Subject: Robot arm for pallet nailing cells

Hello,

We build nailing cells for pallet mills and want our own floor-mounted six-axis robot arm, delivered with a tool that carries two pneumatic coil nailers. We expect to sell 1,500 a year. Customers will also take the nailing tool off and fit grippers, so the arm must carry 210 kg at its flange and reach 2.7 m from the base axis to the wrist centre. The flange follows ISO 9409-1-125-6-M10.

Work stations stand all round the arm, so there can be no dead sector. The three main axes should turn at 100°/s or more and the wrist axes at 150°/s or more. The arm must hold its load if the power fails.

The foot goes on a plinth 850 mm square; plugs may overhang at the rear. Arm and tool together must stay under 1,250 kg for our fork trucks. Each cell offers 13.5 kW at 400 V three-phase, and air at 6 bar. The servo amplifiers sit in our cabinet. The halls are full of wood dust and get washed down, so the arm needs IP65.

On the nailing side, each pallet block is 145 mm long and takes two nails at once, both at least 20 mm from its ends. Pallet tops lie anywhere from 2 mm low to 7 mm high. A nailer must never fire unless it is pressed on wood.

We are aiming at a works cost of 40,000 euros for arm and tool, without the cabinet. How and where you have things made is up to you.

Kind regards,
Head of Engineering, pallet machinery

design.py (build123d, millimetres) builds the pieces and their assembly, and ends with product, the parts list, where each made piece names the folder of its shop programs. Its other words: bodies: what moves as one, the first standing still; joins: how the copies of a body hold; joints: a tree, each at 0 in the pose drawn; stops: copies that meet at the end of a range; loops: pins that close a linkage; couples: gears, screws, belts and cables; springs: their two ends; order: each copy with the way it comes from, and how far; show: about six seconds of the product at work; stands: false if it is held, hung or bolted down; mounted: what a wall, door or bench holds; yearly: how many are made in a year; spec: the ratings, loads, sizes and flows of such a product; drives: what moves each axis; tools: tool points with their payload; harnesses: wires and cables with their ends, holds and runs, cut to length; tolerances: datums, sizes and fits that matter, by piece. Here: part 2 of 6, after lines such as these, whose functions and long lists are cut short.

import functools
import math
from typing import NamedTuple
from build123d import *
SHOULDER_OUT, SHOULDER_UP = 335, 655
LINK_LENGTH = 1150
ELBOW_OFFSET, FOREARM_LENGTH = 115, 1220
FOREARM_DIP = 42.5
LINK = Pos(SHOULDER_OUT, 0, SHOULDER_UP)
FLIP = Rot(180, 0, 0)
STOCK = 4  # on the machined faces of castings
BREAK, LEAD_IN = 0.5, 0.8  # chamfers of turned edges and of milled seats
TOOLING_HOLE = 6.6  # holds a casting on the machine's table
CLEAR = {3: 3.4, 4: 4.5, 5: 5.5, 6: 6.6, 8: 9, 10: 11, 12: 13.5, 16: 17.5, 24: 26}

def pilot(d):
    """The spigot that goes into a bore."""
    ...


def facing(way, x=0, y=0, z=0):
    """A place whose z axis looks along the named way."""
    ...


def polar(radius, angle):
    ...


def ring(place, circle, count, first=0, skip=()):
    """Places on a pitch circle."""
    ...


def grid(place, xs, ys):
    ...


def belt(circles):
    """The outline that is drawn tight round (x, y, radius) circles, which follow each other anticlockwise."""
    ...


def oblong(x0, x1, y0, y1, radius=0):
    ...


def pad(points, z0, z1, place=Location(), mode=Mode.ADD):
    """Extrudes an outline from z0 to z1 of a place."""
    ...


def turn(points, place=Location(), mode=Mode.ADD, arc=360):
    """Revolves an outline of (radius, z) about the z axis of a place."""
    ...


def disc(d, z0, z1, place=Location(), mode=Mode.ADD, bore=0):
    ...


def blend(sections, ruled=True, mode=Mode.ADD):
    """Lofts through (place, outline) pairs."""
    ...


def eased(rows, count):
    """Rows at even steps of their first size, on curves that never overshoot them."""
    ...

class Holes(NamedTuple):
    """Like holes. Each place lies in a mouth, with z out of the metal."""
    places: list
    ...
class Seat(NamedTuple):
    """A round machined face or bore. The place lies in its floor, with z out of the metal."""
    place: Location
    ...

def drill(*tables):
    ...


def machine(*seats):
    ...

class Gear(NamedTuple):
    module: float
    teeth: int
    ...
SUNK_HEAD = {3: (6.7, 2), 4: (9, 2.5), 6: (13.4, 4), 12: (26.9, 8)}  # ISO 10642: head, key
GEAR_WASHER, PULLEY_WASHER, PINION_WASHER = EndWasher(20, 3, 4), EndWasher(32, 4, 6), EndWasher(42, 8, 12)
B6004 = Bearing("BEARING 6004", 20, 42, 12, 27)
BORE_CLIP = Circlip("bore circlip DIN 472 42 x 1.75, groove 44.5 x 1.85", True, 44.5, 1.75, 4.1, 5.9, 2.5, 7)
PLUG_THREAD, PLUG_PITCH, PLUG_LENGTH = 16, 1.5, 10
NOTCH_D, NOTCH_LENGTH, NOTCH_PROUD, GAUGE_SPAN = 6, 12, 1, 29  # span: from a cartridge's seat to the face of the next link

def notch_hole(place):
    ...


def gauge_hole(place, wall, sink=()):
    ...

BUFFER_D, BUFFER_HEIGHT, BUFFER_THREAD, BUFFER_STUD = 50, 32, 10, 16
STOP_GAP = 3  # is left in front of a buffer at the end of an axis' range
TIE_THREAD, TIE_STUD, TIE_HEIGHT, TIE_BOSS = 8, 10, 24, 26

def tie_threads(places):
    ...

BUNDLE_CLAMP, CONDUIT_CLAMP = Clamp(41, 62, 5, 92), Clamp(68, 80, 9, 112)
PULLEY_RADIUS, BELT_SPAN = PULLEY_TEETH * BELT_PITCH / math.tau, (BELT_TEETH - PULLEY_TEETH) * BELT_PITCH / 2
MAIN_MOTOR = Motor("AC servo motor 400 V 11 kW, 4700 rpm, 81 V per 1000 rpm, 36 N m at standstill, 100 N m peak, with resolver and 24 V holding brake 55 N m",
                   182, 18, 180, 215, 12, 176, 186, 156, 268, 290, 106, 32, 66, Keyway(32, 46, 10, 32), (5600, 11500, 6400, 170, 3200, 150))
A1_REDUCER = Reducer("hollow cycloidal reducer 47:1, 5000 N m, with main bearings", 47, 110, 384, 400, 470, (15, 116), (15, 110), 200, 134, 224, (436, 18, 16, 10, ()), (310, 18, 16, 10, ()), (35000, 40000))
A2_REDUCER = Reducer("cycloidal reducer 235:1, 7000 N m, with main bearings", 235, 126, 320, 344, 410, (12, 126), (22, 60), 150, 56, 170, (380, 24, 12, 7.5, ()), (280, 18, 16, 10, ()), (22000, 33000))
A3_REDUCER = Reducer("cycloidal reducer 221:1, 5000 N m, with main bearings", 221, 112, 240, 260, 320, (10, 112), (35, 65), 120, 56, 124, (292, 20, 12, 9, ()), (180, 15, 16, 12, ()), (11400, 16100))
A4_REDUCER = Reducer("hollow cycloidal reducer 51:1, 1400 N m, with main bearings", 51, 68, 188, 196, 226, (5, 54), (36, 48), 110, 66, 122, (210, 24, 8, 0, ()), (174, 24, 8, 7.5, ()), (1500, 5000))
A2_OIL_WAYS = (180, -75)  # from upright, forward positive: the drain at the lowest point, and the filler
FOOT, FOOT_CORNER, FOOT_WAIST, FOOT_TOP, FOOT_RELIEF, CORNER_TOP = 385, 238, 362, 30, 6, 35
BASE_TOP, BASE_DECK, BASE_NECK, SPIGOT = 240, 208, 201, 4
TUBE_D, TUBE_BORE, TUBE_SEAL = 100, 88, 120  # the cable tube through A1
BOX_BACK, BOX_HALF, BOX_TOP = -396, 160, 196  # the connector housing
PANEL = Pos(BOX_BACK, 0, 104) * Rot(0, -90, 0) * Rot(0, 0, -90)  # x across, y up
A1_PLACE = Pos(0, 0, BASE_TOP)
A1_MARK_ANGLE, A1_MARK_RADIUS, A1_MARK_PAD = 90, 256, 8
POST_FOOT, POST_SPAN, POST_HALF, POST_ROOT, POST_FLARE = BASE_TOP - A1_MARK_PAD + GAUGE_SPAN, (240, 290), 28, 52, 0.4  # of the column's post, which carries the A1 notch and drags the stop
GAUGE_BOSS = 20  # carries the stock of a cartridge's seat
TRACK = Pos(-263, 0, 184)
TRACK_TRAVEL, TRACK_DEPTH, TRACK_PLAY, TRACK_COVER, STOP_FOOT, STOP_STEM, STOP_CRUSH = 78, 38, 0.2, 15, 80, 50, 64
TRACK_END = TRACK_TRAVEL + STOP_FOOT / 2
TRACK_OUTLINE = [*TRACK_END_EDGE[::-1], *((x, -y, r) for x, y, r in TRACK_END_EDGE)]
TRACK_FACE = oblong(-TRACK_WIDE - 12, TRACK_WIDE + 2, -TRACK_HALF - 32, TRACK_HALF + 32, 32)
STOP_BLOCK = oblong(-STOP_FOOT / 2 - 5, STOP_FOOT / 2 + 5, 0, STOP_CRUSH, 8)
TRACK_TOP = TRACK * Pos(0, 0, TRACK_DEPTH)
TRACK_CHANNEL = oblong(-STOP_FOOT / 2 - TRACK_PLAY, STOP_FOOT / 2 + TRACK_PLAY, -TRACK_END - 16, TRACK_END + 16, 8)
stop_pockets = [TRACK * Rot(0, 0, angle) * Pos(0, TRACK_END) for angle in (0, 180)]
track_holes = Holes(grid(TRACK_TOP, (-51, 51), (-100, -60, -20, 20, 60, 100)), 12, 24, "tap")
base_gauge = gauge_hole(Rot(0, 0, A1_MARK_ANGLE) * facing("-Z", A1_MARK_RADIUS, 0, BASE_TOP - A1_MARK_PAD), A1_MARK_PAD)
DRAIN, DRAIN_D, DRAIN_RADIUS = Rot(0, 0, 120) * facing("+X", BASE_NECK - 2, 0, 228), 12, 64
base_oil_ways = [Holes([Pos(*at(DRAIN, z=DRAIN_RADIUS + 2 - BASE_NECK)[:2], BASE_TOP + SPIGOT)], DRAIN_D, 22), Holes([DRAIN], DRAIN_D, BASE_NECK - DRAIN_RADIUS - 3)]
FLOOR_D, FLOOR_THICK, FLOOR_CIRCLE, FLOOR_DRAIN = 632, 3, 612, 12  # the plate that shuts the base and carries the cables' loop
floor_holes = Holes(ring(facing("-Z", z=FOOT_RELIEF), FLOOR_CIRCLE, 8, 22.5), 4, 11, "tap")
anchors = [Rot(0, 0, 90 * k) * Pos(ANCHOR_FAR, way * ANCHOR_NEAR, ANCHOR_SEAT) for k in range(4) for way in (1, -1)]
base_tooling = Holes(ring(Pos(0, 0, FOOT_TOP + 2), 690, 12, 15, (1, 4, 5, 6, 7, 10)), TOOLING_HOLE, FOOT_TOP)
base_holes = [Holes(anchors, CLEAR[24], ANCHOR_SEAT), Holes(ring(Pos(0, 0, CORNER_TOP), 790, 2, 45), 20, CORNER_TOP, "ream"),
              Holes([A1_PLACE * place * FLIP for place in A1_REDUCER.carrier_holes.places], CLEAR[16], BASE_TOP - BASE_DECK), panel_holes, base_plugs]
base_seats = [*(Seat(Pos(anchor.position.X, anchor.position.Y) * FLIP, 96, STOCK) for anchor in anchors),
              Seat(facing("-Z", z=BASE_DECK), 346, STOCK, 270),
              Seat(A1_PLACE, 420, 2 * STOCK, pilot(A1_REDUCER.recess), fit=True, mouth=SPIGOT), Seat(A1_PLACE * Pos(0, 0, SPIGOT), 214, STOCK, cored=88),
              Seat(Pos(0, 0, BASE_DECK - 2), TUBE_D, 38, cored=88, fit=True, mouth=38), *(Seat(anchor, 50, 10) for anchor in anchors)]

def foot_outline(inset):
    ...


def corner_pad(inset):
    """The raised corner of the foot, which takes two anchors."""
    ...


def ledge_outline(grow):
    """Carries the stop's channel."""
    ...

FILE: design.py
@functools.cache
def base_skin():
    with BuildPart() as skin:
        blend([(Pos(0, 0, z), foot_outline(inset)) for z, inset in ((FOOT_RELIEF, 0), (FOOT_TOP - 5, 1), (FOOT_TOP, 6))])
        turn([(0, FOOT_RELIEF), (336, FOOT_RELIEF), (335, FOOT_TOP - 1), (234, 47, 118), (BASE_NECK + 3, 170, 200), (BASE_NECK, 218), (BASE_NECK - 5, 222), (BASE_NECK - 6, BASE_TOP + STOCK),
              (104, BASE_TOP + STOCK), (103, BASE_TOP + 2 * STOCK), (0, BASE_TOP + 2 * STOCK)])
        for anchor in anchors:
            foot = Pos(anchor.position.X, anchor.position.Y)
            turn([(0, -STOCK), (38, -STOCK), (40, FOOT_RELIEF), (0, FOOT_RELIEF)], foot)
        for k in range(4):
            blend([(Rot(0, 0, 90 * k) * Pos(0, 0, z), corner_pad(inset)) for z, inset in ((FOOT_TOP - 1, 0), (CORNER_TOP, 4))])
        blend([(Pos(0, 0, z), oblong(BOX_BACK, -120, -half, half, 6)) for z, half in ((FOOT_RELIEF, BOX_HALF + 4), (BOX_TOP, BOX_HALF))])
        pad(oblong(190, A1_MARK_RADIUS + 13, -40, 40, 12), BASE_TOP - A1_MARK_PAD + 1, BASE_TOP, Rot(0, 0, A1_MARK_ANGLE))
        disc(GAUGE_BOSS, -2, STOCK, base_gauge.places[0])
        blend([(TRACK * Pos(0, 0, z), ledge_outline(grow)) for z, grow in ((-16, 2), (TRACK_DEPTH + STOCK, 0))])
        blend([(TRACK * Pos(0, 0, z), oblong(-half, half, -TRACK_END - half - 22, TRACK_END + half + 22, 10)) for z, half in ((STOCK, 33), (TRACK_DEPTH + STOCK + 1, 36))], mode=Mode.SUBTRACT)
    return skin.part


@functools.cache
def base_room():
    with BuildPart() as room:
        turn([(0, -20), (292, -20), (290, 14), (220, 36, 110), (BASE_NECK - 12, 168, 200), (BASE_NECK - 15, BASE_DECK + 1, 6), (172, BASE_DECK + 1), (170, BASE_DECK - STOCK), (139, BASE_DECK - STOCK),
              (137, BASE_DECK + 1), (44, BASE_DECK + 1), (44, 280), (0, 280)])
        pad(oblong(-130, 130, -64, 64, 20), -260, 1, PANEL)
    return room.part


def make_base():
    with BuildPart() as base:
        add(base_skin())
        add(base_room(), mode=Mode.SUBTRACT)
        machine(*base_seats)
        pad(TRACK_FACE, 0, STOCK + 1, TRACK_TOP, Mode.SUBTRACT)
        pad(TRACK_CHANNEL, 0, TRACK_DEPTH, TRACK, Mode.SUBTRACT)
        for pocket in stop_pockets:
            pad(STOP_BLOCK, 0, TRACK_DEPTH, pocket, Mode.SUBTRACT)
        disc(GAUGE_BOSS + 2, 0, STOCK, base_gauge.places[0], Mode.SUBTRACT)
        drill(base_tooling, *base_holes, *base_oil_ways, track_holes, floor_holes, base_gauge)
        down = base_oil_ways[0]
        turn([(0, 0), (0, -0.3 * down.d), (down.d / 2, 0)], down.places[0] * Pos(0, 0, -down.depth), Mode.SUBTRACT)  # the drill's point
    return base.part


floor_clear = Holes(ring(Pos(0, 0, FLOOR_THICK), FLOOR_CIRCLE, 8, 22.5), CLEAR[4], FLOOR_THICK, countersink=SUNK_HEAD[4][0])


def make_base_floor():
    with BuildPart() as floor:
        disc(FLOOR_D, 0, FLOOR_THICK, bore=FLOOR_DRAIN)
        drill(floor_clear)
    return floor.part


STOP_SQUARE, STOP_HEIGHT = oblong(-STOP_FOOT / 2, STOP_FOOT / 2, -STOP_FOOT / 2, STOP_FOOT / 2, 4), 99
TRACK_SLOT = oblong(-STOP_STEM / 2 - 1, STOP_STEM / 2 + 1, -TRACK_END - STOP_CRUSH + 24, TRACK_END + STOP_CRUSH - 24, STOP_STEM / 2 + 1)
track_cover_holes = Holes([TRACK_TOP.inverse() * place * Pos(0, 0, TRACK_COVER) for place in track_holes.places], CLEAR[12], TRACK_COVER)


def make_trailing_stop():
    with BuildPart() as stop:
        pad(STOP_SQUARE, 0, TRACK_DEPTH - TRACK_PLAY)
        turn([(0, 0), (STOP_STEM / 2, 0), (STOP_STEM / 2, STOP_HEIGHT - BREAK), (STOP_STEM / 2 - BREAK, STOP_HEIGHT), (0, STOP_HEIGHT)])
    return stop.part


def make_track_cover():
    with BuildPart() as cover:
        pad(TRACK_OUTLINE, 0, TRACK_COVER)
        pad(TRACK_SLOT, 0, TRACK_COVER, mode=Mode.SUBTRACT)
        drill(track_cover_holes)
    return cover.part


@functools.cache
def make_stop_block():
    """Its cells are left off."""
    with BuildPart() as block:
        pad(STOP_BLOCK, 0, TRACK_DEPTH)
    return block.part


# ---------------------------------------------------------------- rotating column
COLUMN_FLOOR, GEAR_ROOF, COLUMN_DECK, COLUMN_RIM = 350, 396, 428, 235
A1_PINION = Gear(2.5, 24, 0, 30)
A1_WHEEL = Gear(2.5, 106, 0, 26)
A1_MOTOR_ANGLE = 140
A1_MOTOR = Rot(0, 0, A1_MOTOR_ANGLE) * Pos(A1_PINION.radius + A1_WHEEL.radius, 0, COLUMN_DECK) * FLIP * Rot(0, 0, 90)
BARREL, A2_FACE, A2_WALL = 192, 20, 28
SHOULDER = facing("+Y", SHOULDER_OUT, 0, SHOULDER_UP)  # z is the column's y
A2_PLACE = SHOULDER * Pos(0, 0, A2_FACE)
A2_MOTOR = SHOULDER * Pos(0, 0, A2_FACE - A2_WALL) * Rot(0, 0, 180)
CHEEK = Pos(0, -204, 380) * Rot(-5, 0, 0) * Rot(90, 0, 0) * Pos(0, -380)  # the shell's outer facet: x forward, y up
TUB_BACK, TUB_FRONT, TUB_RIGHT, TUB_LEFT, TUB_TOP, TUB_WALL = -365, 84, -132, 330, 672, 11
BALANCER_PIVOT, BALANCER_PLANE, BALANCER_CRANK = (-310, 590), 392, 190
EYE_FACE = 366  # of the bosses that carry the balancer's pins
PIN_D, PIN_DEPTH, PIN_CORE, PIN_BOSS, PIN_BOSS_DEPTH, BALANCER_RIB = 50, 80, 42, 100, 110, 11
A2_STOP_ANGLE, A2_STOP_RADIUS, A2_STOP_HALF, A2_STOP_PLANE = -80, 234, 20, 106
A2_MARK_RADIUS, CRESCENT_FACE, A2_EAR_THICK = 232, A2_FACE + A2_REDUCER.rim[1] + 1, 20
A2_EAR = SHOULDER * Rot(0, 0, -44 - 90) * Pos(A2_MARK_RADIUS, 0, CRESCENT_FACE - GAUGE_SPAN)  # carries the A2 gauge
COLUMN_EXIT = facing("+Y", 0, TUB_LEFT, 472)  # where the cables leave for the link arm
RDC_PLACE = Pos(-268, -36, TUB_TOP) * Rot(0, 0, 45)
MAST_BOSS = TUB_FRONT - TUB_WALL - 20  # the wall gives way here to the link's buffer
MAST_PLACE = Pos(MAST_BOSS, 80, 610) * Rot(0, -90, 0)
BOND_PLACE, BOND_FACE = Pos(TUB_FRONT - TUB_WALL - 15, 246, 616), oblong(-18, 14, -44, 44, 10)  # the milled boss of the earth leads
BOND_BOSS = oblong(-14, 20, -32, 32, 8)
TIE_WALL = TUB_WALL + 4
column_ties = [facing("-X", TUB_FRONT - TIE_WALL, 165, 610), facing("-Y", -90, TUB_LEFT - TIE_WALL, 500), facing("-Y", 172, -17, 512)]
tub_tie_holes = Holes([place * Pos(0, 0, -TIE_WALL) * FLIP for place in column_ties[:2]], TIE_THREAD, TIE_WALL, "tap through")  # tapped and gauged from outside the tub
SHOULDER_ARROW = SHOULDER * Rot(0, 0, -14) * facing("+X", BARREL, 0, -74)


def pin_thread(place):
    """In the floor of a balancer pin's bore."""
    return Holes([place * Pos(0, 0, -PIN_DEPTH)], 12, 20, "tap")


column_lugs = [Rot(0, 0, angle) * Pos(266, 0, 384) for angle in (-132, 52)]
column_tooling = Holes([lug * Pos(0, y) for lug in column_lugs for y in (-18, 18)] + grid(Pos(0, 280, COLUMN_DECK - 2), (-210, 40), (0,)), TOOLING_HOLE, 30)  # the last two drain the tub
shoulder_tooling = Holes([facing("+Y", x, A2_FACE - STOCK, z) for x, z in ((140, 560), (200, 500))], TOOLING_HOLE, 26)
tub_tooling = Holes([facing("+Y", -290, TUB_LEFT, z) for z in (518, 650)], TOOLING_HOLE, TUB_LEFT - TUB_RIGHT)
a1_motor_holes = Holes([A1_MOTOR * bolt * FLIP for bolt in MAIN_MOTOR.bolts], 12, 20, "tap")
a2_motor_holes = Holes([A2_MOTOR * bolt * FLIP for bolt in MAIN_MOTOR.bolts], 12, 20, "tap")
fork_holes = Holes(grid(CHEEK * Pos(0, 0, 8), (-32, 56), (452, 556)), 16, 24, "tap")  # for the transport forks
column_pin_place = facing("+Y", BALANCER_PIVOT[0], EYE_FACE, BALANCER_PIVOT[1])
exit_holes = Holes(ring(COLUMN_EXIT, CONDUIT_CLAMP.screws, 2), 6, TUB_WALL, "tap through")
rdc_holes = Holes(grid(RDC_PLACE, (-24, 24), (-80, 80)), 6, 14, "tap through")
mast_holes = Holes(grid(MAST_PLACE, (20,), (-20, 20)), 8, TUB_FRONT - MAST_BOSS, "tap through")
column_bond = Holes(grid(BOND_PLACE, (0,), (-16, 16)), 6, 17, "tap")
column_plugs = Holes([Pos(*polar(150, 20), COLUMN_DECK + 2)], PLUG_THREAD, COLUMN_DECK + 2 - GEAR_ROOF, "tap through", pitch=PLUG_PITCH)
column_gauge = gauge_hole(A2_EAR * FLIP, A2_EAR_THICK)
column_notch = notch_hole(facing("-Z", A1_MARK_RADIUS, 0, POST_FOOT) * Rot(0, 0, 90))
column_holes = [Holes([A1_PLACE * place for place in A1_REDUCER.case_places(COLUMN_FLOOR - BASE_TOP, down=True)], 16, 25, "tap"), a1_motor_holes, a2_motor_holes,
                Holes([A2_PLACE * place * FLIP for place in A2_REDUCER.carrier_holes.places], CLEAR[16], A2_WALL), fork_holes, exit_holes, rdc_holes, mast_holes, column_bond, column_plugs, column_gauge, column_notch,
                pin_thread(column_pin_place), tub_tie_holes, tie_threads(column_ties[2:])]
column_seats = [Seat(facing("-Z", z=COLUMN_FLOOR), 2 * COLUMN_RIM + 6, STOCK, cored=392), Seat(facing("-Z", z=COLUMN_FLOOR + 8), A1_REDUCER.body, 8, cored=392, fit=True, mouth=8),
                Seat(A1_MOTOR * FLIP, 256, STOCK, cored=72), Seat(A1_MOTOR * Pos(0, 0, 5) * FLIP, MAIN_MOTOR.pilot, 5, cored=72, fit=True, mouth=5),
                Seat(facing("-Z", z=COLUMN_DECK - 2), TUBE_SEAL, COLUMN_DECK - 2 - GEAR_ROOF, cored=106, fit=True, mouth=COLUMN_DECK - 2 - GEAR_ROOF),
                Seat(A2_PLACE, 356, 2 * STOCK, pilot(A2_REDUCER.recess), fit=True, mouth=SPIGOT), Seat(A2_PLACE * Pos(0, 0, SPIGOT), 164, STOCK, cored=70),
                Seat(column_pin_place, PIN_BOSS + 10, STOCK), Seat(column_pin_place * Pos(0, 0, -PIN_DEPTH), PIN_D, PIN_DEPTH, fit=True, mouth=PIN_DEPTH), Seat(COLUMN_EXIT * Pos(0, 0, -TUB_WALL - 1), CONDUIT_CLAMP.spigot + 1, TUB_WALL + 2),
                Seat(A2_MOTOR * FLIP, 308, STOCK, cored=70), Seat(A2_MOTOR * Pos(0, 0, 5) * FLIP, MAIN_MOTOR.pilot, 5, cored=70, fit=True, mouth=5),
                Seat(facing("-Z", sum(POST_SPAN) / 2, 0, POST_FOOT), 80, STOCK)]


def shell_outline(barrel, crest, front, back):
    """The shoulder seen from the side: round at the front, sweeping down to the rear."""
    return belt([(front, 392, 18), (SHOULDER_OUT, SHOULDER_UP, barrel), (222, 470, crest), (back, 402, 28)])


def tub_outline(back, right, inset=0):
    return [(back + inset, right + inset, 70 - inset), (TUB_FRONT - inset, right + inset, 20), (TUB_FRONT - inset, TUB_LEFT - inset, 20), (back + inset, TUB_LEFT - inset, 30 - inset)]


def post_outline(back, half, flare):
    """It widens toward the axis."""
    wide = half + flare * (POST_SPAN[1] - back)
    return [(back, -wide, 6), (POST_SPAN[1], -half, 6), (POST_SPAN[1], half, 6), (back, wide, 6)]


@functools.cache
def column_skin():
    side = facing("-Y")
    full = shell_outline(BARREL, 284, 170, -140)
    with BuildPart() as skin:
        blend([(CHEEK, shell_outline(BARREL - 8, 256, 95, -82)), (side * Pos(0, 0, 146), full), (side * Pos(0, 0, STOCK - A2_FACE), full)])
        turn(oblong(172, 260, -38, 30), SHOULDER * Rot(0, 0, -112), Mode.SUBTRACT, 190)
        turn([(0, 0), (171, 0), (171, A2_FACE + STOCK), (79, A2_FACE + STOCK), (78, A2_FACE + 2 * STOCK), (0, A2_FACE + 2 * STOCK)], SHOULDER)
        turn([(0, COLUMN_FLOOR - STOCK), (COLUMN_RIM, COLUMN_FLOOR - STOCK), (COLUMN_RIM, 392, 10), (205, 420, 30), (0, 420)])
        blend([(Pos(0, 0, z), tub_outline(back, right)) for z, back, right in ((398, -262, -70), (500, TUB_BACK, TUB_RIGHT), (TUB_TOP, TUB_BACK, TUB_RIGHT))])
        disc(PIN_BOSS, -50, STOCK, column_pin_place)
        pad([(0, TUB_TOP - 10), (124, TUB_TOP - 10), (124, TUB_TOP), (70, 712, 20), (0, 712)], TUB_FRONT - TUB_WALL, TUB_FRONT, Rot(90, 90, 0))
        stop = SHOULDER * Rot(0, 0, A2_STOP_ANGLE - 90)
        turn(oblong(A2_STOP_RADIUS, A2_STOP_RADIUS + 36, A2_STOP_PLANE - 29, A2_STOP_PLANE + 30), stop * Rot(0, 0, -34), Mode.SUBTRACT, 32)
        blend([(stop * Pos(0, 0, y), oblong(A2_STOP_RADIUS - 23, A2_STOP_RADIUS + 40, -below, A2_STOP_HALF, 4)) for y, below in ((0, 96), (76, A2_STOP_HALF), (A2_STOP_PLANE + 20, A2_STOP_HALF))])
        pad(oblong(-20, 18, -32, 15, 8), 1, A2_EAR_THICK, A2_EAR)
        disc(GAUGE_BOSS, -STOCK, 2, A2_EAR)
        pad([(-56, -68), (18, -12), (18, 4), (-20, 4), (-20, -26), (-56, -38)], 16, 30, A2_EAR * Rot(90, 0, 0))
        pad(belt([(*BALANCER_PIVOT, PIN_BOSS / 2 - 4), (-250, 526, 20), (-60, 540, 30), (-250, 640, 20)]), -TUB_LEFT - BALANCER_RIB, 1 - TUB_LEFT, side)
        for lug in column_lugs:
            pad(oblong(-50, 22, -34, 34, 12), -18, 0, lug)
            pad([(-66, -2), (16, -2), (-66, 30)], -5, 5, lug * Rot(90, 0, 0))
        pad(post_outline(190, POST_ROOT, POST_FLARE), COLUMN_FLOOR + 2, 412)
        blend([(Pos(0, 0, z), post_outline(POST_SPAN[0], *size)) for z, *size in ((POST_FOOT - STOCK, POST_HALF, 0), (288, POST_HALF, 0), (COLUMN_FLOOR + 2, POST_ROOT, POST_FLARE))])
        pad([(0, -20, 2), (19, 12, 2), (-19, 12, 2)], -4, 3, SHOULDER_ARROW)
        for boss in fork_holes.places:
            turn([(0, -44), (20, -44), (20, -9), (15, 0), (0, 0)], boss)
        blend([(SHOULDER * Rot(0, 0, -90) * facing("+X", r, 0, -143), oblong(-22 - grow, 22 + grow, -46 - grow, 46 + grow, 6)) for r, grow in ((BARREL - 14, 3), (BARREL + 2, 0))])
        turn([(0, -12), (22, -12), (16, 0), (0, 0)], column_plugs.places[0])
        pad([(30, TUB_TOP + 1), (TUB_FRONT + 1, TUB_TOP - 46), (TUB_FRONT + 1, TUB_TOP + 1)], -TUB_LEFT - 1, -124, side, Mode.SUBTRACT)
    return skin.part


@functools.cache
def column_room():
    side = facing("-Y")
    with BuildPart() as room:
        blend([(Pos(0, 0, z), tub_outline(back, right, TUB_WALL)) for z, back, right in ((COLUMN_DECK - 3, -280, -76), (505, TUB_BACK, TUB_RIGHT), (TUB_TOP + 1, TUB_BACK, TUB_RIGHT))])
        pad(shell_outline(BARREL, 284, 170, -140), 36, 200, side, Mode.SUBTRACT)
        pad([(-160, -60, 15), (TUB_FRONT - TUB_WALL, -60, 60), (TUB_FRONT - TUB_WALL, 40, 15), (-160, 40, 15)], TUB_TOP - 120, 900)
        hood = lambda front, radius, crest, back: belt([(front, 440, 16), (300, 640, radius), (222, 470, crest), (back, 440, 16)])
        blend([(CHEEK * Pos(0, 0, -15), hood(130, 150, 246, -54)), (side * Pos(0, 0, 140), hood(200, 160, 271, -112)), (side * Pos(0, 0, 48), hood(200, 160, 265, -112))])
        pad([(204, COLUMN_DECK - 2, 30), (304, 468, 8), (250, 530), (210, 750, 10), (60, 640), (-100, 470), (-100, COLUMN_DECK - 2, 10)], A2_WALL - A2_FACE - 1, 60, side)
        turn([(0, -150), (177, -150), (177, -58, 10), (157, -48, 10), (157, A2_FACE - A2_WALL - STOCK, 3), (MAIN_MOTOR.pilot / 2 - STOCK, A2_FACE - A2_WALL - STOCK),
              (MAIN_MOTOR.pilot / 2 - STOCK - 1, A2_FACE - A2_WALL + 1), (35, A2_FACE - A2_WALL + 1), (35, 60), (0, 60)], SHOULDER)
        pad(belt([(SHOULDER_OUT, SHOULDER_UP, 170), (130, 548, 42)]), 145, 240, side)
        for boss in fork_holes.places:
            disc(34, -36, 0, boss, Mode.SUBTRACT)
        disc(256, -STOCK, 5, A1_MOTOR, Mode.SUBTRACT)
        disc(140, 400, COLUMN_DECK + 4, mode=Mode.SUBTRACT)
        disc(PIN_BOSS, -PIN_BOSS_DEPTH, 0, column_pin_place, Mode.SUBTRACT)
        pad([(MAST_BOSS, TUB_TOP + 2), (MAST_BOSS, 590), (TUB_FRONT - 8, 520), (TUB_FRONT - 8, TUB_TOP + 2)], -147, -46, side, Mode.SUBTRACT)
        pad([(TUB_BACK, 170), (-200, TUB_LEFT), (TUB_BACK, TUB_LEFT)], BALANCER_PIVOT[1] - 7, BALANCER_PIVOT[1] + 7, mode=Mode.SUBTRACT)
        pad(oblong(-140, 40, -190, 190), -14, 2, RDC_PLACE, Mode.SUBTRACT)
        pad(BOND_BOSS, -28, STOCK, BOND_PLACE, Mode.SUBTRACT)
        for boss in column_ties:
            disc(TIE_BOSS, -14, 0, boss, Mode.SUBTRACT)
        turn([(0, 320), (196, 320), (196, GEAR_ROOF, 6), (53, GEAR_ROOF), (53, 450), (0, 450)])
        disc(72, -20, 70, A1_MOTOR)
        disc(PIN_CORE, STOCK - PIN_DEPTH, 20, column_pin_place)
    return room.part


def make_column():
    with BuildPart() as column:
        add(column_skin())
        add(column_room(), mode=Mode.SUBTRACT)
        machine(*column_seats)
        pad(BOND_FACE, 0, STOCK, BOND_PLACE, Mode.SUBTRACT)
        disc(GAUGE_BOSS + 2, -STOCK, 0, A2_EAR, Mode.SUBTRACT)
        drill(column_tooling, shoulder_tooling, tub_tooling, *column_holes)
    return column.part


# ---------------------------------------------------------------- link arm (origin on A2, z along it)
LINK_WALL, LINK_RING, LINK_COVER, A3_FACE, A3_WALL = 13, A2_FACE + A2_REDUCER.rim[1], 352, 215, 23
LINK_HUB, LINK_HEAD = facing("+Y"), facing("+Y", z=LINK_LENGTH)
COVER_D, COVER_OPENING, COVER_CIRCLE = 256, 216, 238
HUB_RIM, HEAD_RIM = 206, 126  # radii of the faces that take the reducers
# z, half width, half of the inner face, y of the inner face, of the front face's two edges and of the outer face, half of the outer face
LINK_ROWS = [(0, 174, 126, 122, 170, 300, 342, 120), (120, 168, 104, 116, 180, 306, 345, 118), (240, 147, 62, 119, 220, 318, 348, 108), (360, 133, 48, 126, 230, 324, 350, 98),
             (600, 121, 46, 138, 230, 322, 348, 88), (760, 117, 56, 153, 231, 318, 345, 85), (920, 126, 74, 208, 250, 315, 343, 92), (1030, 140, 98, 222, 252, 305, 342, 100),
             (LINK_LENGTH, 150, 112, 226, 250, 280, 340, 102)]
CRANK_ANGLE = math.degrees(math.atan2(BALANCER_PIVOT[1] - SHOULDER_UP, BALANCER_PIVOT[0] - SHOULDER_OUT))
link_pin_place = facing("+Y", polar(BALANCER_CRANK, CRANK_ANGLE)[0], EYE_FACE, polar(BALANCER_CRANK, CRANK_ANGLE)[1])
A2_RANGE, A3_RANGE = (-50, 85), (-120 - 90 - FOREARM_DIP, 168 - 90 - FOREARM_DIP)
A3_BUFFER_ANGLE, A3_STOP_RADIUS, A3_STOP_HALF, A3_STOP_PLANE, A3_LUG_TOP = 40, 204, 22, 180, 198  # angles: from upright, forward positive
A2_MARK_ANGLE, A3_EAR_ANGLE, A3_EAR_THICK = -8, -54, 19
A3_EAR = LINK_HEAD * Rot(0, 0, A3_EAR_ANGLE - 90) * Pos(A3_STOP_RADIUS, 0, A3_LUG_TOP + GAUGE_SPAN)  # carries the A3 gauge


def about(hub, angle, radius, y, way):
    """A place on a hub, at an angle forward of its z axis, that looks along the turn (way 1) or against it."""
    return hub * Rot(0, 0, angle - 90) * Pos(radius, 0, y) * Rot(-90 * way, 0, 0)


A2_SEAT = A2_STOP_HALF + STOP_GAP + BUFFER_HEIGHT  # from the middle of the column's lug, so that the faces meet square
a2_lug_angles = [A2_STOP_ANGLE - end for end in A2_RANGE]
a2_buffer_holes = Holes([about(LINK_HUB, angle, A2_STOP_RADIUS, A2_STOP_PLANE, way) * Pos(0, 0, -A2_SEAT) for angle, way in zip(a2_lug_angles, (-1, 1))], BUFFER_THREAD, BUFFER_STUD + 1, "tap")
a3_buffer_holes = Holes([about(LINK_HEAD, A3_BUFFER_ANGLE, A3_STOP_RADIUS, A3_STOP_PLANE, way) * Pos(0, 0, A3_STOP_HALF) for way in (-1, 1)], BUFFER_THREAD, BUFFER_STUD + 1, "tap")
link_gauge = gauge_hole(A3_EAR, A3_EAR_THICK)
link_notch = notch_hole(LINK_HUB * Rot(0, 0, A2_MARK_ANGLE - 90) * facing("-Z", A2_MARK_RADIUS, 0, CRESCENT_FACE) * Rot(0, 0, 90))
link_cover_places = [hub * Pos(0, 0, LINK_COVER) for hub in (LINK_HUB, LINK_HEAD)]
link_cover_holes = Holes([place for cover in link_cover_places for place in ring(cover, COVER_CIRCLE, 6)], 6, 13, "tap")
link_boss = facing("+Y", 104, 392, 182)
link_spare_hole = Holes([Pos(118, 149, 180) * Rot(0, 0, -43) * Rot(0, 72, 0)], 8, 10, "tap")  # for a holder of the user's
link_tooling = Holes([facing("+Y", x, 354, z) for x in (-40, 40) for z in (300, 740)], TOOLING_HOLE, 242)
link_stoppers = [facing(way, x, y, z) for z, inner, outer in ((300, 128.5, 344), (740, 155.5, 340)) for way, y in (("-Y", inner), ("+Y", outer)) for x in (-40, 40)]
link_bond = Holes(grid(LINK_HEAD * Pos(0, 0, A3_FACE + A3_WALL), (-24, 24), (20,)), 6, 17, "tap")
link_ties = [facing("-Y", 0, y, z) * Rot(0, 0, 90) for y, z in ((337, 330), (331, 830))]  # a hand reaches them through the hubs
link_tie_holes = Holes([place * Pos(0, 0, -LINK_WALL - 4) * FLIP for place in link_ties], TIE_THREAD, LINK_WALL + 4, "tap through")
# each of A2's oil ways leads from the wall of the reducer's oil room to a plug outside the hub
link_ways, LINK_WAY_PLANE, LINK_WAY_RADIUS = [LINK_HUB * Rot(0, 0, angle - 90) for angle in A2_OIL_WAYS], 166, A2_REDUCER.pins / 2 - 6
link_plugs = Holes([way * facing("+X", 190, 0, LINK_WAY_PLANE) for way in link_ways], PLUG_THREAD, PLUG_LENGTH + 2, "tap", pitch=PLUG_PITCH)
link_oil_ways = [Holes(link_plugs.places, DRAIN_D, 197 - LINK_WAY_RADIUS), Holes([way * facing("-Z", LINK_WAY_RADIUS, 0, 150) for way in link_ways], DRAIN_D, LINK_WAY_PLANE - 151)]
link_holes = [Holes([LINK.inverse() * A2_PLACE * place for place in A2_REDUCER.case_places(A2_REDUCER.rim[1], down=True)], 12, 25, "tap"),
              Holes([LINK_HEAD * Pos(0, 0, A3_FACE) * FLIP * place * FLIP for place in A3_REDUCER.carrier_holes.places], CLEAR[16], A3_WALL),
              link_cover_holes, a2_buffer_holes, a3_buffer_holes, link_bond, link_plugs, Holes([link_boss], 12, 20, "tap"), link_spare_hole, link_gauge, link_notch, pin_thread(link_pin_place),
              *link_oil_ways, link_tie_holes]
link_seats = [Seat(facing("-Y", y=LINK_RING), 420, STOCK, cored=336), Seat(facing("-Y", y=148), A2_REDUCER.body, 148 - LINK_RING, cored=336, fit=True, mouth=148 - LINK_RING),
              Seat(facing("-Y", y=A3_FACE, z=LINK_LENGTH), 262, 2 * STOCK, pilot(A3_REDUCER.recess), fit=True, mouth=SPIGOT), Seat(facing("-Y", y=A3_FACE - SPIGOT, z=LINK_LENGTH), 134, STOCK),
              *(Seat(cover, COVER_D + 16, STOCK, cored=COVER_OPENING) for cover in link_cover_places), Seat(LINK_HEAD * Pos(0, 0, A3_FACE + A3_WALL), 210, STOCK),
              Seat(link_pin_place, PIN_BOSS + 10, STOCK), Seat(link_pin_place * Pos(0, 0, -PIN_DEPTH), PIN_D, PIN_DEPTH, fit=True, mouth=PIN_DEPTH)]
link_gauge_seats = [Seat(facing("-Y", y=CRESCENT_FACE), 540, STOCK, 416), Seat(A3_EAR, GAUGE_BOSS + 6, STOCK)]  # the face that passes the A2 gauge, and the A3 gauge's seat


def link_sections(wall):
    sections = []
    for z, half, flat, inner, front, back, outer, rear in eased(LINK_ROWS, 16):
        side = [(flat - wall / 2, inner + wall, 14), (half - wall, front + wall / 3, 18), (half - wall - 1, back - wall / 3, 18), (rear - wall / 2, outer - wall, 14)]
        ridges = [(0, inner + wall - 1.5), (0, outer - wall + 2.5)]
        sections.append((Pos(0, 0, z), [ridges[0], *side, ridges[1], *((-x, y, r) for x, y, r in side[::-1])]))
    return sections


def crescents():
    """The outline and the place of each lug that carries an A2 buffer."""
    lugs = []
    for angle, way, sweep in zip(a2_lug_angles, (1, -1), (93, 48)):
        tail = [(*polar(r, way * (12 + sweep * t)), *fillet) for r, t, *fillet in ((256, 0.18, 120), (234, 0.48, 120), (220, 0.78, 120), (200, 1), (180, 0.5))]
        lugs.append(([(172, way * A2_SEAT), (A2_STOP_RADIUS + 26, way * A2_SEAT, 3), *tail], LINK_HUB * Rot(0, 0, angle - 90)))
    return lugs


@functools.cache
def link_skin():
    with BuildPart() as skin:
        blend(link_sections(0), ruled=False)
        turn([(0, LINK_RING - STOCK), (HUB_RIM, LINK_RING - STOCK), (HUB_RIM, 112, 4), (190, 118, 8), (186, 200), (182, 306, 30), (COVER_D / 2 + 3, LINK_COVER - 3), (COVER_D / 2 + 2, LINK_COVER + STOCK), (0, LINK_COVER + STOCK)], LINK_HUB)
        turn([(0, A3_FACE - 2 * STOCK), (63, A3_FACE - 2 * STOCK), (64, A3_FACE - STOCK), (HEAD_RIM, A3_FACE - STOCK), (HEAD_RIM + 2, A3_FACE + 2), (164, A3_FACE + 6, 8), (164, 280, 40), (COVER_D / 2 + 3, LINK_COVER - 6),
              (COVER_D / 2 + 2, LINK_COVER + STOCK), (0, LINK_COVER + STOCK)], LINK_HEAD)
        for points, place in crescents():
            pad(points, CRESCENT_FACE - STOCK, A2_STOP_PLANE + 26, place)
        disc(BUFFER_D + 3, 0, BUFFER_HEIGHT + 20, a2_buffer_holes.places[0], Mode.SUBTRACT)
        lug, tip = LINK_HEAD * Rot(0, 0, A3_BUFFER_ANGLE - 90), A3_STOP_RADIUS + 27
        pad([(150, -52), (tip, -A3_STOP_HALF - 2, 8), (tip, A3_STOP_HALF + 2, 8), (150, 52)], A3_FACE + 5, 262, lug)
        pad(oblong(A3_STOP_RADIUS - 26, tip - 1, -A3_STOP_HALF, A3_STOP_HALF, 3), A3_STOP_PLANE - 24, A3_FACE + 10, lug)
        pad(oblong(-50, 16, -16, 16, 12), -A3_EAR_THICK, -1, A3_EAR)
        disc(GAUGE_BOSS, -2, STOCK, A3_EAR)
        pad(oblong(-52, -20, -14, 14, 6), -4, 22, A3_EAR)
        turn([(0, -PIN_BOSS_DEPTH - 12), (32, -PIN_BOSS_DEPTH - 12), (PIN_BOSS / 2, 10 - PIN_BOSS_DEPTH), (PIN_BOSS / 2, STOCK), (0, STOCK)], link_pin_place)
        turn([(0, -70), (20, -70), (17, 0, 3), (0, 0)], link_boss)
        turn([(0, -14), (14, -14), (11, 0), (0, 0)], link_spare_hole.places[0])
        for boss in link_plugs.places:
            disc(28, -10, 0, boss)
    return skin.part


@functools.cache
def link_room():
    with BuildPart() as room:
        blend(link_sections(LINK_WALL), ruled=False)
        disc(380, 60, 168, LINK_HUB, Mode.SUBTRACT)
        disc(300, 190, A3_FACE + A3_WALL + STOCK, LINK_HEAD, Mode.SUBTRACT)
        turn([(0, 168), (168, 168, 10), (166, 298, 20), (COVER_OPENING / 2, 334), (COVER_OPENING / 2, 380), (0, 380)], LINK_HUB)
        turn([(0, A3_FACE + A3_WALL + STOCK), (148, A3_FACE + A3_WALL + STOCK, 8), (146, 280, 20), (COVER_OPENING / 2, 334), (COVER_OPENING / 2, 380), (0, 380)], LINK_HEAD)
        disc(PIN_BOSS - 4, -PIN_BOSS_DEPTH - 2, 0, link_pin_place, Mode.SUBTRACT)
        for boss in link_plugs.places:
            disc(30, -54, 0, boss, Mode.SUBTRACT)
        for boss in link_ties:
            disc(TIE_BOSS, -LINK_WALL, 0, boss, Mode.SUBTRACT)
        disc(PIN_CORE, STOCK - PIN_DEPTH, 20, link_pin_place)
    return room.part


@functools.cache
def link_recess():
    with BuildPart() as recess:
        turn([(0, 50), (168, 50), (168, 150, 1.5), (0, 150)], LINK_HUB)
    return recess.part


def make_link_arm():
    with BuildPart() as link:
        add(link_skin())
        add([link_room(), link_recess()], mode=Mode.SUBTRACT)
        machine(*link_seats, *link_gauge_seats)
        drill(link_tooling, *link_holes)
    return link.part


# ---------------------------------------------------------------- forearm (origin on A3)
ARM_BACK, ARM_FRONT, ARM_TUBE, ARM_WALL, MOTOR_PLATE = -185, 630, 124, 11, 30
ELBOW, ELBOW_FACE, A3_MOTOR_FACE = facing("+Y"), A3_FACE - A3_REDUCER.rim[1], 62
A3_PLACE = ELBOW * Pos(0, 0, A3_FACE) * FLIP
A3_MOTOR = ELBOW * Pos(0, 0, A3_MOTOR_FACE) * Rot(0, 0, 90)
A4_PINION, A5_PINION = Gear(2, 18, 0, 20), Gear(2, 20, 0, 20)  # wrist gears

A4_WHEEL, A5_WHEEL = Gear(2, 57, 0, 20), Gear(2, 48, 0, 20)
A4_LINE = polar(A4_PINION.radius + A4_WHEEL.radius, 158)  # y and z of each motor, from the A4 axis
A5_LINE = polar(A5_PINION.radius + A5_WHEEL.radius, 32)
A6_ANGLE = -59
A6_LINE = polar(BELT_SPAN, A6_ANGLE)
MOTOR_POCKET, POCKET_ROOF = 120, 93
# x, y from and to, z from and to, upper and lower bevel
ARM_ROWS = [(ARM_BACK, -143, 122, 84, 217, 12, 12), (-90, -134, 122, 84, 219, 26, 14), (50, -126, 120, 72, 224, 40, 22), (200, -119, 116, 52, 231, 52, 40), (330, -114, 111, 42, 236, 58, 52), (470, -94, 94, 46, 226, 56, 50)]
PLATE_OUTLINE = [(-143, 217, 8), (-143, 84, 8), (-112, 58, 8), (-44, 58, 12), (-44, -30, 12), (8, -72, 12), (112, -72, 12), (134, -20, 20), (134, 60, 20), (122, 84, 20), (122, 217, 8), (104, 238, 10), (-24, 238, 10), (-40, 217, 10)]
ARM_REAR = Pos(ARM_BACK, 0, 0) * Rot(90, 90, 0)  # x is the forearm's y, y its z, z forward
ARM_NOSE = facing("+X", ARM_FRONT, 0, ELBOW_OFFSET)
A4_FACE, ROOT_FRONT = 848, 800
A4_PLACE = facing("+X", A4_FACE) * Rot(0, 0, 245) * FLIP  # in the frame of the A4 axis
a4_case_places = [A4_PLACE * place for place in A4_REDUCER.case_places(A4_REDUCER.rim[0], down=True)]
a4_long_places, a4_short_places = a4_case_places[1::2], a4_case_places[::2]
A3_BUFFER_ENDS = [A3_BUFFER_ANGLE - FOREARM_DIP - A3_RANGE[1], A3_BUFFER_ANGLE - FOREARM_DIP - A3_RANGE[0] - 360]  # where the link's buffers stand at the ends of the range
A3_LUG = ELBOW * Rot(0, 0, sum(A3_BUFFER_ENDS) / 2 - 90)
DRUM, A3_LUG_FOOT = 166, 136  # the radius of the elbow round its reducer; the stop lug stands out over the motor plate from its foot on
A3_LUG_TOE = [(-150, -20), (-130, 84), (-184, 52, 30), (-230, 24, 6), (-226, -20)]  # spreads the lug's lower end on to its web, as x and -z
A3_LUG_POCKET = [(-191, -16, 8), (-218, -16, 8), (-207, -84, 6), (-191, -84, 6)]  # cored under the lug, so that its wall is even
SHELF = Pos(0, 0, -52)  # the underside of the pad for the interface plate
SHELF_CORE = [(262, -22, 8), (294, -22, 8), (336, -6, 6), (336, 90), (262, 90)]  # hollows that pad from inside, as x and z
HOLDER_SCREWS, CONDUIT_SCREWS = 80, 104

plate_holes = Holes([ARM_REAR * Pos(y, z) * FLIP for y, z in ((-10, 226), (90, 226), (-100, 69), (-30, -18), (20, -59), (98, -58))], 8, 17, "tap")
plate_dowels = Holes([ARM_REAR * Pos(y, z) * FLIP for y, z in ((40, 226), (58, -60))], 8, 12, "ream")
a3_motor_holes = Holes([A3_MOTOR * bolt * FLIP for bolt in MAIN_MOTOR.bolts], 12, 22, "tap")
shelf_holes = Holes([SHELF * Pos(x, y) * FLIP for x, y in ((270, -40), (330, -40))], 8, 18, "tap")
arm_bond = Holes([SHELF * Pos(300, -40) * FLIP], 6, 17, "tap")
HOSE_PADS = [Pos(490, 0, ELBOW_OFFSET + ARM_TUBE + 6) * Rot(0, 0, -65), Pos(262, -124, 135) * Rot(90, 0, 0)]
CONDUIT_PAD = facing("+Y", 440, 124, ELBOW_OFFSET)
BELLY_PAD = Pos(300, 52, -62) * Rot(0, 0, 90) * FLIP
holder_pads = list(zip([*HOSE_PADS, CONDUIT_PAD, BELLY_PAD], (HOLDER_SCREWS, HOLDER_SCREWS, CONDUIT_SCREWS, HOLDER_SCREWS)))
hose_pad_holes = Holes([place * Pos(way * screws / 2, 0) for place, screws in holder_pads for way in (-1, 1)], 8, 14, "tap")
arm_ties = [Pos(440, 0, ELBOW_OFFSET) * Rot(-146, 0, 0) * Pos(0, 0, ARM_TUBE + 2) * Rot(0, 0, 90), Pos(160, -4, -88) * Rot(0, 161, 0),
            Pos(-170, -19, -52) * Rot(141, 0, 0)]  # at the three branches of the cables
EYE_POCKET = Pos(582, 0, ELBOW_OFFSET) * Rot(33, 0, 0) * Pos(0, 0, ARM_TUBE - 14)
SIDE_PAD = Pos(350, 0, ELBOW_OFFSET) * Rot(-14, 0, 0) * facing("-Y", y=-126)
# x, z, and y half way through each wall; the drill starts square, on the flat sides and on the middle of the tube
ARM_TOOLING = [(190, 110, -113, 108), (190, 160, -113, 108), (530, ELBOW_OFFSET, -118, 118)]
arm_tooling = Holes([facing("+Y", x, 130, z) for x, z, *_ in ARM_TOOLING], TOOLING_HOLE, 270)
arm_stoppers = [facing(way, x, y, z) for x, z, *walls in ARM_TOOLING for way, y in zip(("-Y", "+Y"), walls)]
oil_ways = [ELBOW * Rot(0, 0, angle) for angle in (90, 118)]  # they lead behind the reducer's O-ring, to the room at the motor
arm_plugs = Holes([way * facing("+X", 168, 0, 86) for way in oil_ways], PLUG_THREAD, 45, "tap through", pitch=PLUG_PITCH)
arm_notch = notch_hole(A3_LUG * Pos(A3_STOP_RADIUS, 0, A3_LUG_TOP) * Rot(0, 0, 90))
WRIST_DOWEL, DOWEL_DEPTH = ARM_NOSE * Rot(0, 0, 35) * Pos(108, 0), 14  # clocks the wrist's pinions to their motors, and is captive between two floors
forearm_holes = [Holes([A3_PLACE * place for place in A3_REDUCER.case_places(A3_REDUCER.rim[1], down=True)], 12, 23, "tap"), a3_motor_holes, plate_holes, plate_dowels,
                 Holes([Pos(0, 0, ELBOW_OFFSET) * place * Pos(0, 0, ARM_FRONT - A4_FACE + A4_REDUCER.rim[0]) for place in a4_long_places], 8, 21, "tap"),
                 shelf_holes, arm_bond, hose_pad_holes, arm_plugs, arm_notch, Holes([WRIST_DOWEL], 8, DOWEL_DEPTH, "ream"), tie_threads(arm_ties)]
forearm_seats = [Seat(ELBOW * Pos(0, 0, ELBOW_FACE), 2 * DRUM - 2, STOCK, cored=252), Seat(ELBOW * Pos(0, 0, 101), A3_REDUCER.body, ELBOW_FACE - 101, cored=252, fit=True, mouth=ELBOW_FACE - 101),
                 Seat(ARM_NOSE, 2 * ARM_TUBE + 10, STOCK, cored=176), Seat(ARM_NOSE * Pos(0, 0, -6), 184, 6, cored=176, fit=True, mouth=6)]
a3_motor_pilot = Seat(ELBOW * Pos(0, 0, A3_MOTOR_FACE - STOCK - 1), MAIN_MOTOR.pilot, 42, cored=172, fit=True)
a3_motor_mouth = Seat(A3_MOTOR * Pos(0, 0, SPIGOT) * FLIP, MAIN_MOTOR.pilot, SPIGOT, mouth=SPIGOT)
A3_MOTOR_SEAT = oblong(-MOTOR_POCKET + 2, MOTOR_POCKET - 2, -190, POCKET_ROOF - 1, 32)


def arm_sections(wall, rows):
    sections = []
    for x, y0, y1, z0, z1, upper, lower in rows:
        y0, y1, z0, z1 = y0 + wall, y1 - wall, z0 + wall, z1 - wall
        corners = [(y0, z0 + lower), (y0 + lower, z0), (y1 - lower, z0), (y1, z0 + lower), (y1, z1 - upper), (y1 - upper, z1), (y0 + upper, z1), (y0, z1 - upper)]
        sections.append((ARM_REAR * Pos(0, 0, x - ARM_BACK), [(*corner, 4 + upper / 2) for corner in corners]))
    return sections


def a3_lug_outline():
    """Its ends lie square to the link's buffers."""
    half, inner, outer = (A3_BUFFER_ENDS[0] - A3_BUFFER_ENDS[1]) / 2, 140, A3_STOP_RADIUS + 26
    face = [tuple(Vector(x, -A3_STOP_HALF - BUFFER_HEIGHT - STOP_GAP).rotate(Axis.Z, half))[:2] for x in (inner, outer)]
    return [(*face[0], 2), (*face[1], 3), (outer + 6, 0, 200), (face[1][0], -face[1][1], 3), (face[0][0], -face[0][1], 2)]


def a3_lug_root(spread):
    """The web that carries the lug into the elbow and the rear flange, as x and -z."""
    return [(-140, 60), (-128 - 12 * spread, 84 + 12 * spread, 6), (ARM_BACK + 2, 30 + 24 * spread, 12), (ARM_BACK + 2, -110 - 50 * spread, 12), (-110 + 20 * spread, -120 - 20 * spread, 12), (-100, -100)][::-1]


def a3_lug_gussets():
    """They follow the elbow's rim, inside the way of the link's buffers."""
    with BuildPart() as gussets:
        pad([(-122, A3_LUG_FOOT), (122, A3_LUG_FOOT), (50, A3_LUG_TOP - 2), (-50, A3_LUG_TOP - 2)], 100, 2 * DRUM, A3_LUG * Rot(90, 90, 0))
        disc(2 * (DRUM + 8), 0, A3_LUG_TOP, ELBOW, Mode.INTERSECT, 2 * (DRUM - 8))
    return gussets.part


@functools.cache
def forearm_skin():
    side, gussets = facing("-Y"), a3_lug_gussets()
    with BuildPart() as skin:
        blend(arm_sections(0, eased([(ARM_BACK + 2, *ARM_ROWS[0][1:]), *ARM_ROWS[1:]], 10)), ruled=False)
        turn([(0, -365), (70, -365), (ARM_TUBE - 2, -277, 120), (ARM_TUBE, STOCK), (0, STOCK)], ARM_NOSE)
        pad(PLATE_OUTLINE, -STOCK, 30, ARM_REAR)
        pad(oblong(-20, 126, -62, 100, 30), 30, 62, ARM_REAR)
        pad([(-44, 100), (-44, 58, 12), (0, 10), (0, 100)], 30, 40, ARM_REAR)
        turn([(0, A3_MOTOR_FACE - STOCK), (150, A3_MOTOR_FACE - STOCK, 6), (DRUM, 96, 20), (DRUM, ELBOW_FACE - 8), (DRUM - 4, ELBOW_FACE + STOCK), (0, ELBOW_FACE + STOCK)], ELBOW)
        pad([(30, -156), (140, -92, 80), (420, 4), (420, 110), (30, 110)], -112, 12, side)
        pad(oblong(-MOTOR_POCKET, MOTOR_POCKET, -200, POCKET_ROOF, 24), STOCK - A3_MOTOR_FACE, 200, side, Mode.SUBTRACT)
        pad(a3_lug_outline(), A3_LUG_FOOT, A3_LUG_TOP + STOCK, A3_LUG)
        pad(A3_LUG_TOE, A3_LUG_FOOT, ELBOW_FACE + 1, ELBOW)
        add(gussets)
        disc(2 * DRUM, ELBOW_FACE + STOCK, A3_LUG_TOP + STOCK, ELBOW, Mode.SUBTRACT)
        blend([(facing("+Y", y=y), a3_lug_root(spread)) for y, spread in ((104, 0), (A3_LUG_FOOT - 8, 1), (ELBOW_FACE - 2, 1))])
        pad(A3_LUG_POCKET, A3_LUG_FOOT - 1, A3_LUG_FOOT + 18, ELBOW, Mode.SUBTRACT)
        blend([(SIDE_PAD * Pos(0, 0, z), oblong(-33 - grow, 33 + grow, -25 - grow, 25 + grow, 8)) for z, grow in ((-20, 6), (0, 0))])
        pad(oblong(250, 350, -58, -8, 12), 0, 90, SHELF)
        for place, screws in holder_pads:
            blend([(place * Pos(0, 0, z), oblong(-screws / 2 - 12 - grow, screws / 2 + 12 + grow, -15 - grow, 15 + grow, 8)) for z, grow in ((-28, 8), (0, 0))])
        for boss in arm_ties:
            disc(TIE_BOSS, -18, 0, boss)
        for boss in arm_plugs.places:
            disc(28, -22, 0, boss)
        pad([(-34, 0, 4), (22, -24, 4), (22, 24, 4)], 0, 30, EYE_POCKET, Mode.SUBTRACT)
    return skin.part


@functools.cache
def forearm_room():
    side = facing("-Y")
    with BuildPart() as room:
        pad(oblong(-112, 84, POCKET_ROOF + 8, 196, 16), -20, 340, ARM_REAR)
        pad(oblong(40, 103, POCKET_ROOF + 8, 140, 14), -20, 76, ARM_REAR)
        blend(arm_sections(ARM_WALL + 1, eased([(140, -122, 100, 64, 226, 46, 30), (200, -119, 116, 52, 231, 52, 40), *ARM_ROWS[4:]], 5)), ruled=False)
        turn([(0, -350), (60, -350), (ARM_TUBE - ARM_WALL - 2, -270, 110), (ARM_TUBE - ARM_WALL, -80, 10), (88, -50, 10), (88, 30), (0, 30)], ARM_NOSE)
        disc(44, ARM_FRONT - ARM_BACK - 100, ARM_FRONT - ARM_BACK + 30, ARM_REAR * Pos(A4_LINE[0], ELBOW_OFFSET + A4_LINE[1]))
        pad([(176, -64, 8), (408, 14, 8), (408, 90), (176, 90)], -100, 0, side)
        pad(SHELF_CORE, -1, 44, side)
        pad(belt([(0, 0, 45), (*A6_LINE, 66)]), -20, 30, ARM_REAR * Pos(0, ELBOW_OFFSET))
        turn([(0, 0), (24, 0), (24, 38), (17, 42), (17, 345), (0, 345)], ARM_REAR * Pos(0, ELBOW_OFFSET))
        pad(oblong(246, 354, -62, -4), 0, 30, SHELF, Mode.SUBTRACT)
        disc(PULLEY_WASHER.d + 16, 20, 36, ARM_REAR * Pos(A6_LINE[0], ELBOW_OFFSET + A6_LINE[1]))
        for place, screws in holder_pads:
            pad(oblong(-screws / 2 - 10, screws / 2 + 10, -12, 12, 8), -23, 0, place, Mode.SUBTRACT)
        for boss in arm_ties[:2]:
            disc(TIE_BOSS, -19, 0, boss, Mode.SUBTRACT)
        pad(oblong(-44, 34, -34, 34, 8), -10, 30, EYE_POCKET, Mode.SUBTRACT)
    return room.part


@functools.cache
def forearm_recess():
    with BuildPart() as recess:
        turn([(0, 30), (86, 30), (86, 99), (126, 99), (126, 180), (0, 180)], ELBOW)
        for way in oil_ways:
            pad(oblong(70, 125, -12, 12, 4), 76, 101, way)
    return recess.part


def make_forearm():
    with BuildPart() as arm:
        add(forearm_skin())
        add([forearm_room(), forearm_recess()], mode=Mode.SUBTRACT)
        machine(*forearm_seats)
        pad(oblong(-160, 135, -90, 250), -STOCK - 1, 0, ARM_REAR, Mode.SUBTRACT)
        pad(A3_MOTOR_SEAT, -A3_MOTOR_FACE, STOCK - A3_MOTOR_FACE, facing("-Y"), Mode.SUBTRACT)
        machine(a3_motor_pilot, a3_motor_mouth)
        pad(a3_lug_outline(), A3_LUG_TOP, A3_LUG_TOP + STOCK, A3_LUG, Mode.SUBTRACT)
        drill(arm_tooling, *forearm_holes)
    return arm.part


# ---------------------------------------------------------------- wrist root (z along A4, from the forearm's face)
ROOT = facing("+X", ARM_FRONT)
ROOT_LENGTH, ROOT_NOSE, ROOT_HOLLOW, ROOT_FLOOR = ROOT_FRONT - ARM_FRONT, 115, 57, 98
ROOT_SPIGOT = pilot(184) / 2
root_lines = [Pos(-z, y) for y, z in (A4_LINE, A5_LINE, (0, 0))]
ROOT_SEAL, ROOT_BOSS, SPOT_FACE, PINION_BEARINGS, CENTRE_BEARING = (20, B6004.d, 7), 21, 2, (34, 80), 73
root_mouths = [line * Pos(0, 0, z + SPOT_FACE) for line, z in zip(root_lines, (ROOT_BOSS, ROOT_BOSS, ROOT_HOLLOW))]
# the three bores go right through, so that a sleeve can back each inner ring while its shaft is pressed in; circlips are their shoulders
root_clips = [*(line * Pos(0, 0, z) for line in root_lines[:2] for z in (PINION_BEARINGS[1] - BORE_CLIP.slot, PINION_BEARINGS[1] + B6004.width)), Pos(0, 0, CENTRE_BEARING + B6004.width),
              *(line * Pos(0, 0, PINION_BEARINGS[0] + B6004.width) for line in root_lines[:2]), Pos(0, 0, CENTRE_BEARING - BORE_CLIP.slot)]
root_grooves = [Seat(place, BORE_CLIP.groove, BORE_CLIP.slot) for place in root_clips]
root_outside = [(ROOT_SPIGOT - BREAK, -5), (ROOT_SPIGOT, BREAK - 5), (ROOT_SPIGOT, 0), (ARM_TUBE - 2, 0), (ARM_TUBE, 2), (ARM_TUBE, 24), (ROOT_NOSE + 1, ROOT_LENGTH - 24), (ROOT_NOSE + 1, ROOT_LENGTH - 1), (ROOT_NOSE, ROOT_LENGTH)]
root_front = [(98 + BREAK, ROOT_LENGTH), (98, ROOT_LENGTH - BREAK), (98, ROOT_LENGTH - 7), (92, ROOT_LENGTH - 7), (92, ROOT_LENGTH - 21), (71, ROOT_LENGTH - 21), (69.5, ROOT_FLOOR)]
root_rear = [(82, -5), (80, ROOT_HOLLOW)]
PLUG_ANGLES, A4_MARK_ANGLE, SLOT_WIDTH = (5, 155), 125, 20
root_plugs = Holes([Rot(0, 0, angle) * facing("+X", ROOT_NOSE + 4, 0, 115) for angle in PLUG_ANGLES], PLUG_THREAD, 52, "tap through", (24, 3), PLUG_PITCH)
A4_ARM_PLACE = Rot(0, 0, A4_MARK_ANGLE) * facing("+X", ROOT_NOSE, 0, 118) * Rot(0, 0, 180)  # under the first screw of the gauge's arm; x runs forward
A4_ARM_SCREWS = 18
A4_SLOT = oblong(-18, 64, -SLOT_WIDTH / 2, SLOT_WIDTH / 2, 6)
root_arm_holes = Holes(grid(A4_ARM_PLACE, (0, A4_ARM_SCREWS), (0,)), 6, 12, "tap")
root_dowel = Holes([(Pos(0, 0, ELBOW_OFFSET) * ROOT).inverse() * WRIST_DOWEL * FLIP], 8, DOWEL_DEPTH + 0.4, "ream")
root_tapped = Holes([ROOT.inverse() * place * Pos(0, 0, -12) for place in a4_short_places], 8, 21, "tap")
root_through = Holes([ROOT.inverse() * place * Pos(0, 0, -12) for place in a4_long_places], CLEAR[8], ROOT_LENGTH)
root_pinion_rooms = [Seat(line * Pos(0, 0, ROOT_FLOOR), pinion.tip + 4, ROOT_LENGTH - ROOT_FLOOR) for line, pinion in zip(root_lines, (A4_PINION, A5_PINION))]
root_bores = [Seat(place, d, ROOT_FLOOR - place.position.Z, fit=True, mouth=ROOT_FLOOR - place.position.Z) for place, d in zip(root_mouths, (B6004.seat, B6004.seat, B6004.d))]
root_spots = [Seat(place * FLIP, B6004.d + 4, height) for place, height in zip(root_mouths, (ROOT_BOSS + 8, ROOT_BOSS + 8, SPOT_FACE + 1))]
root_lead_ins = [Seat(place * Pos(0, 0, SPOT_FACE) * FLIP, bore.d, SPOT_FACE, mouth=SPOT_FACE) for place, bore in zip(root_mouths, root_bores)]
root_seats = [*root_pinion_rooms, *root_bores, *root_spots, *root_lead_ins]


def root_bosses(mode=Mode.ADD):
    for line in root_lines[:2]:
        disc(62, ROOT_BOSS, ROOT_HOLLOW + 1, line, mode)
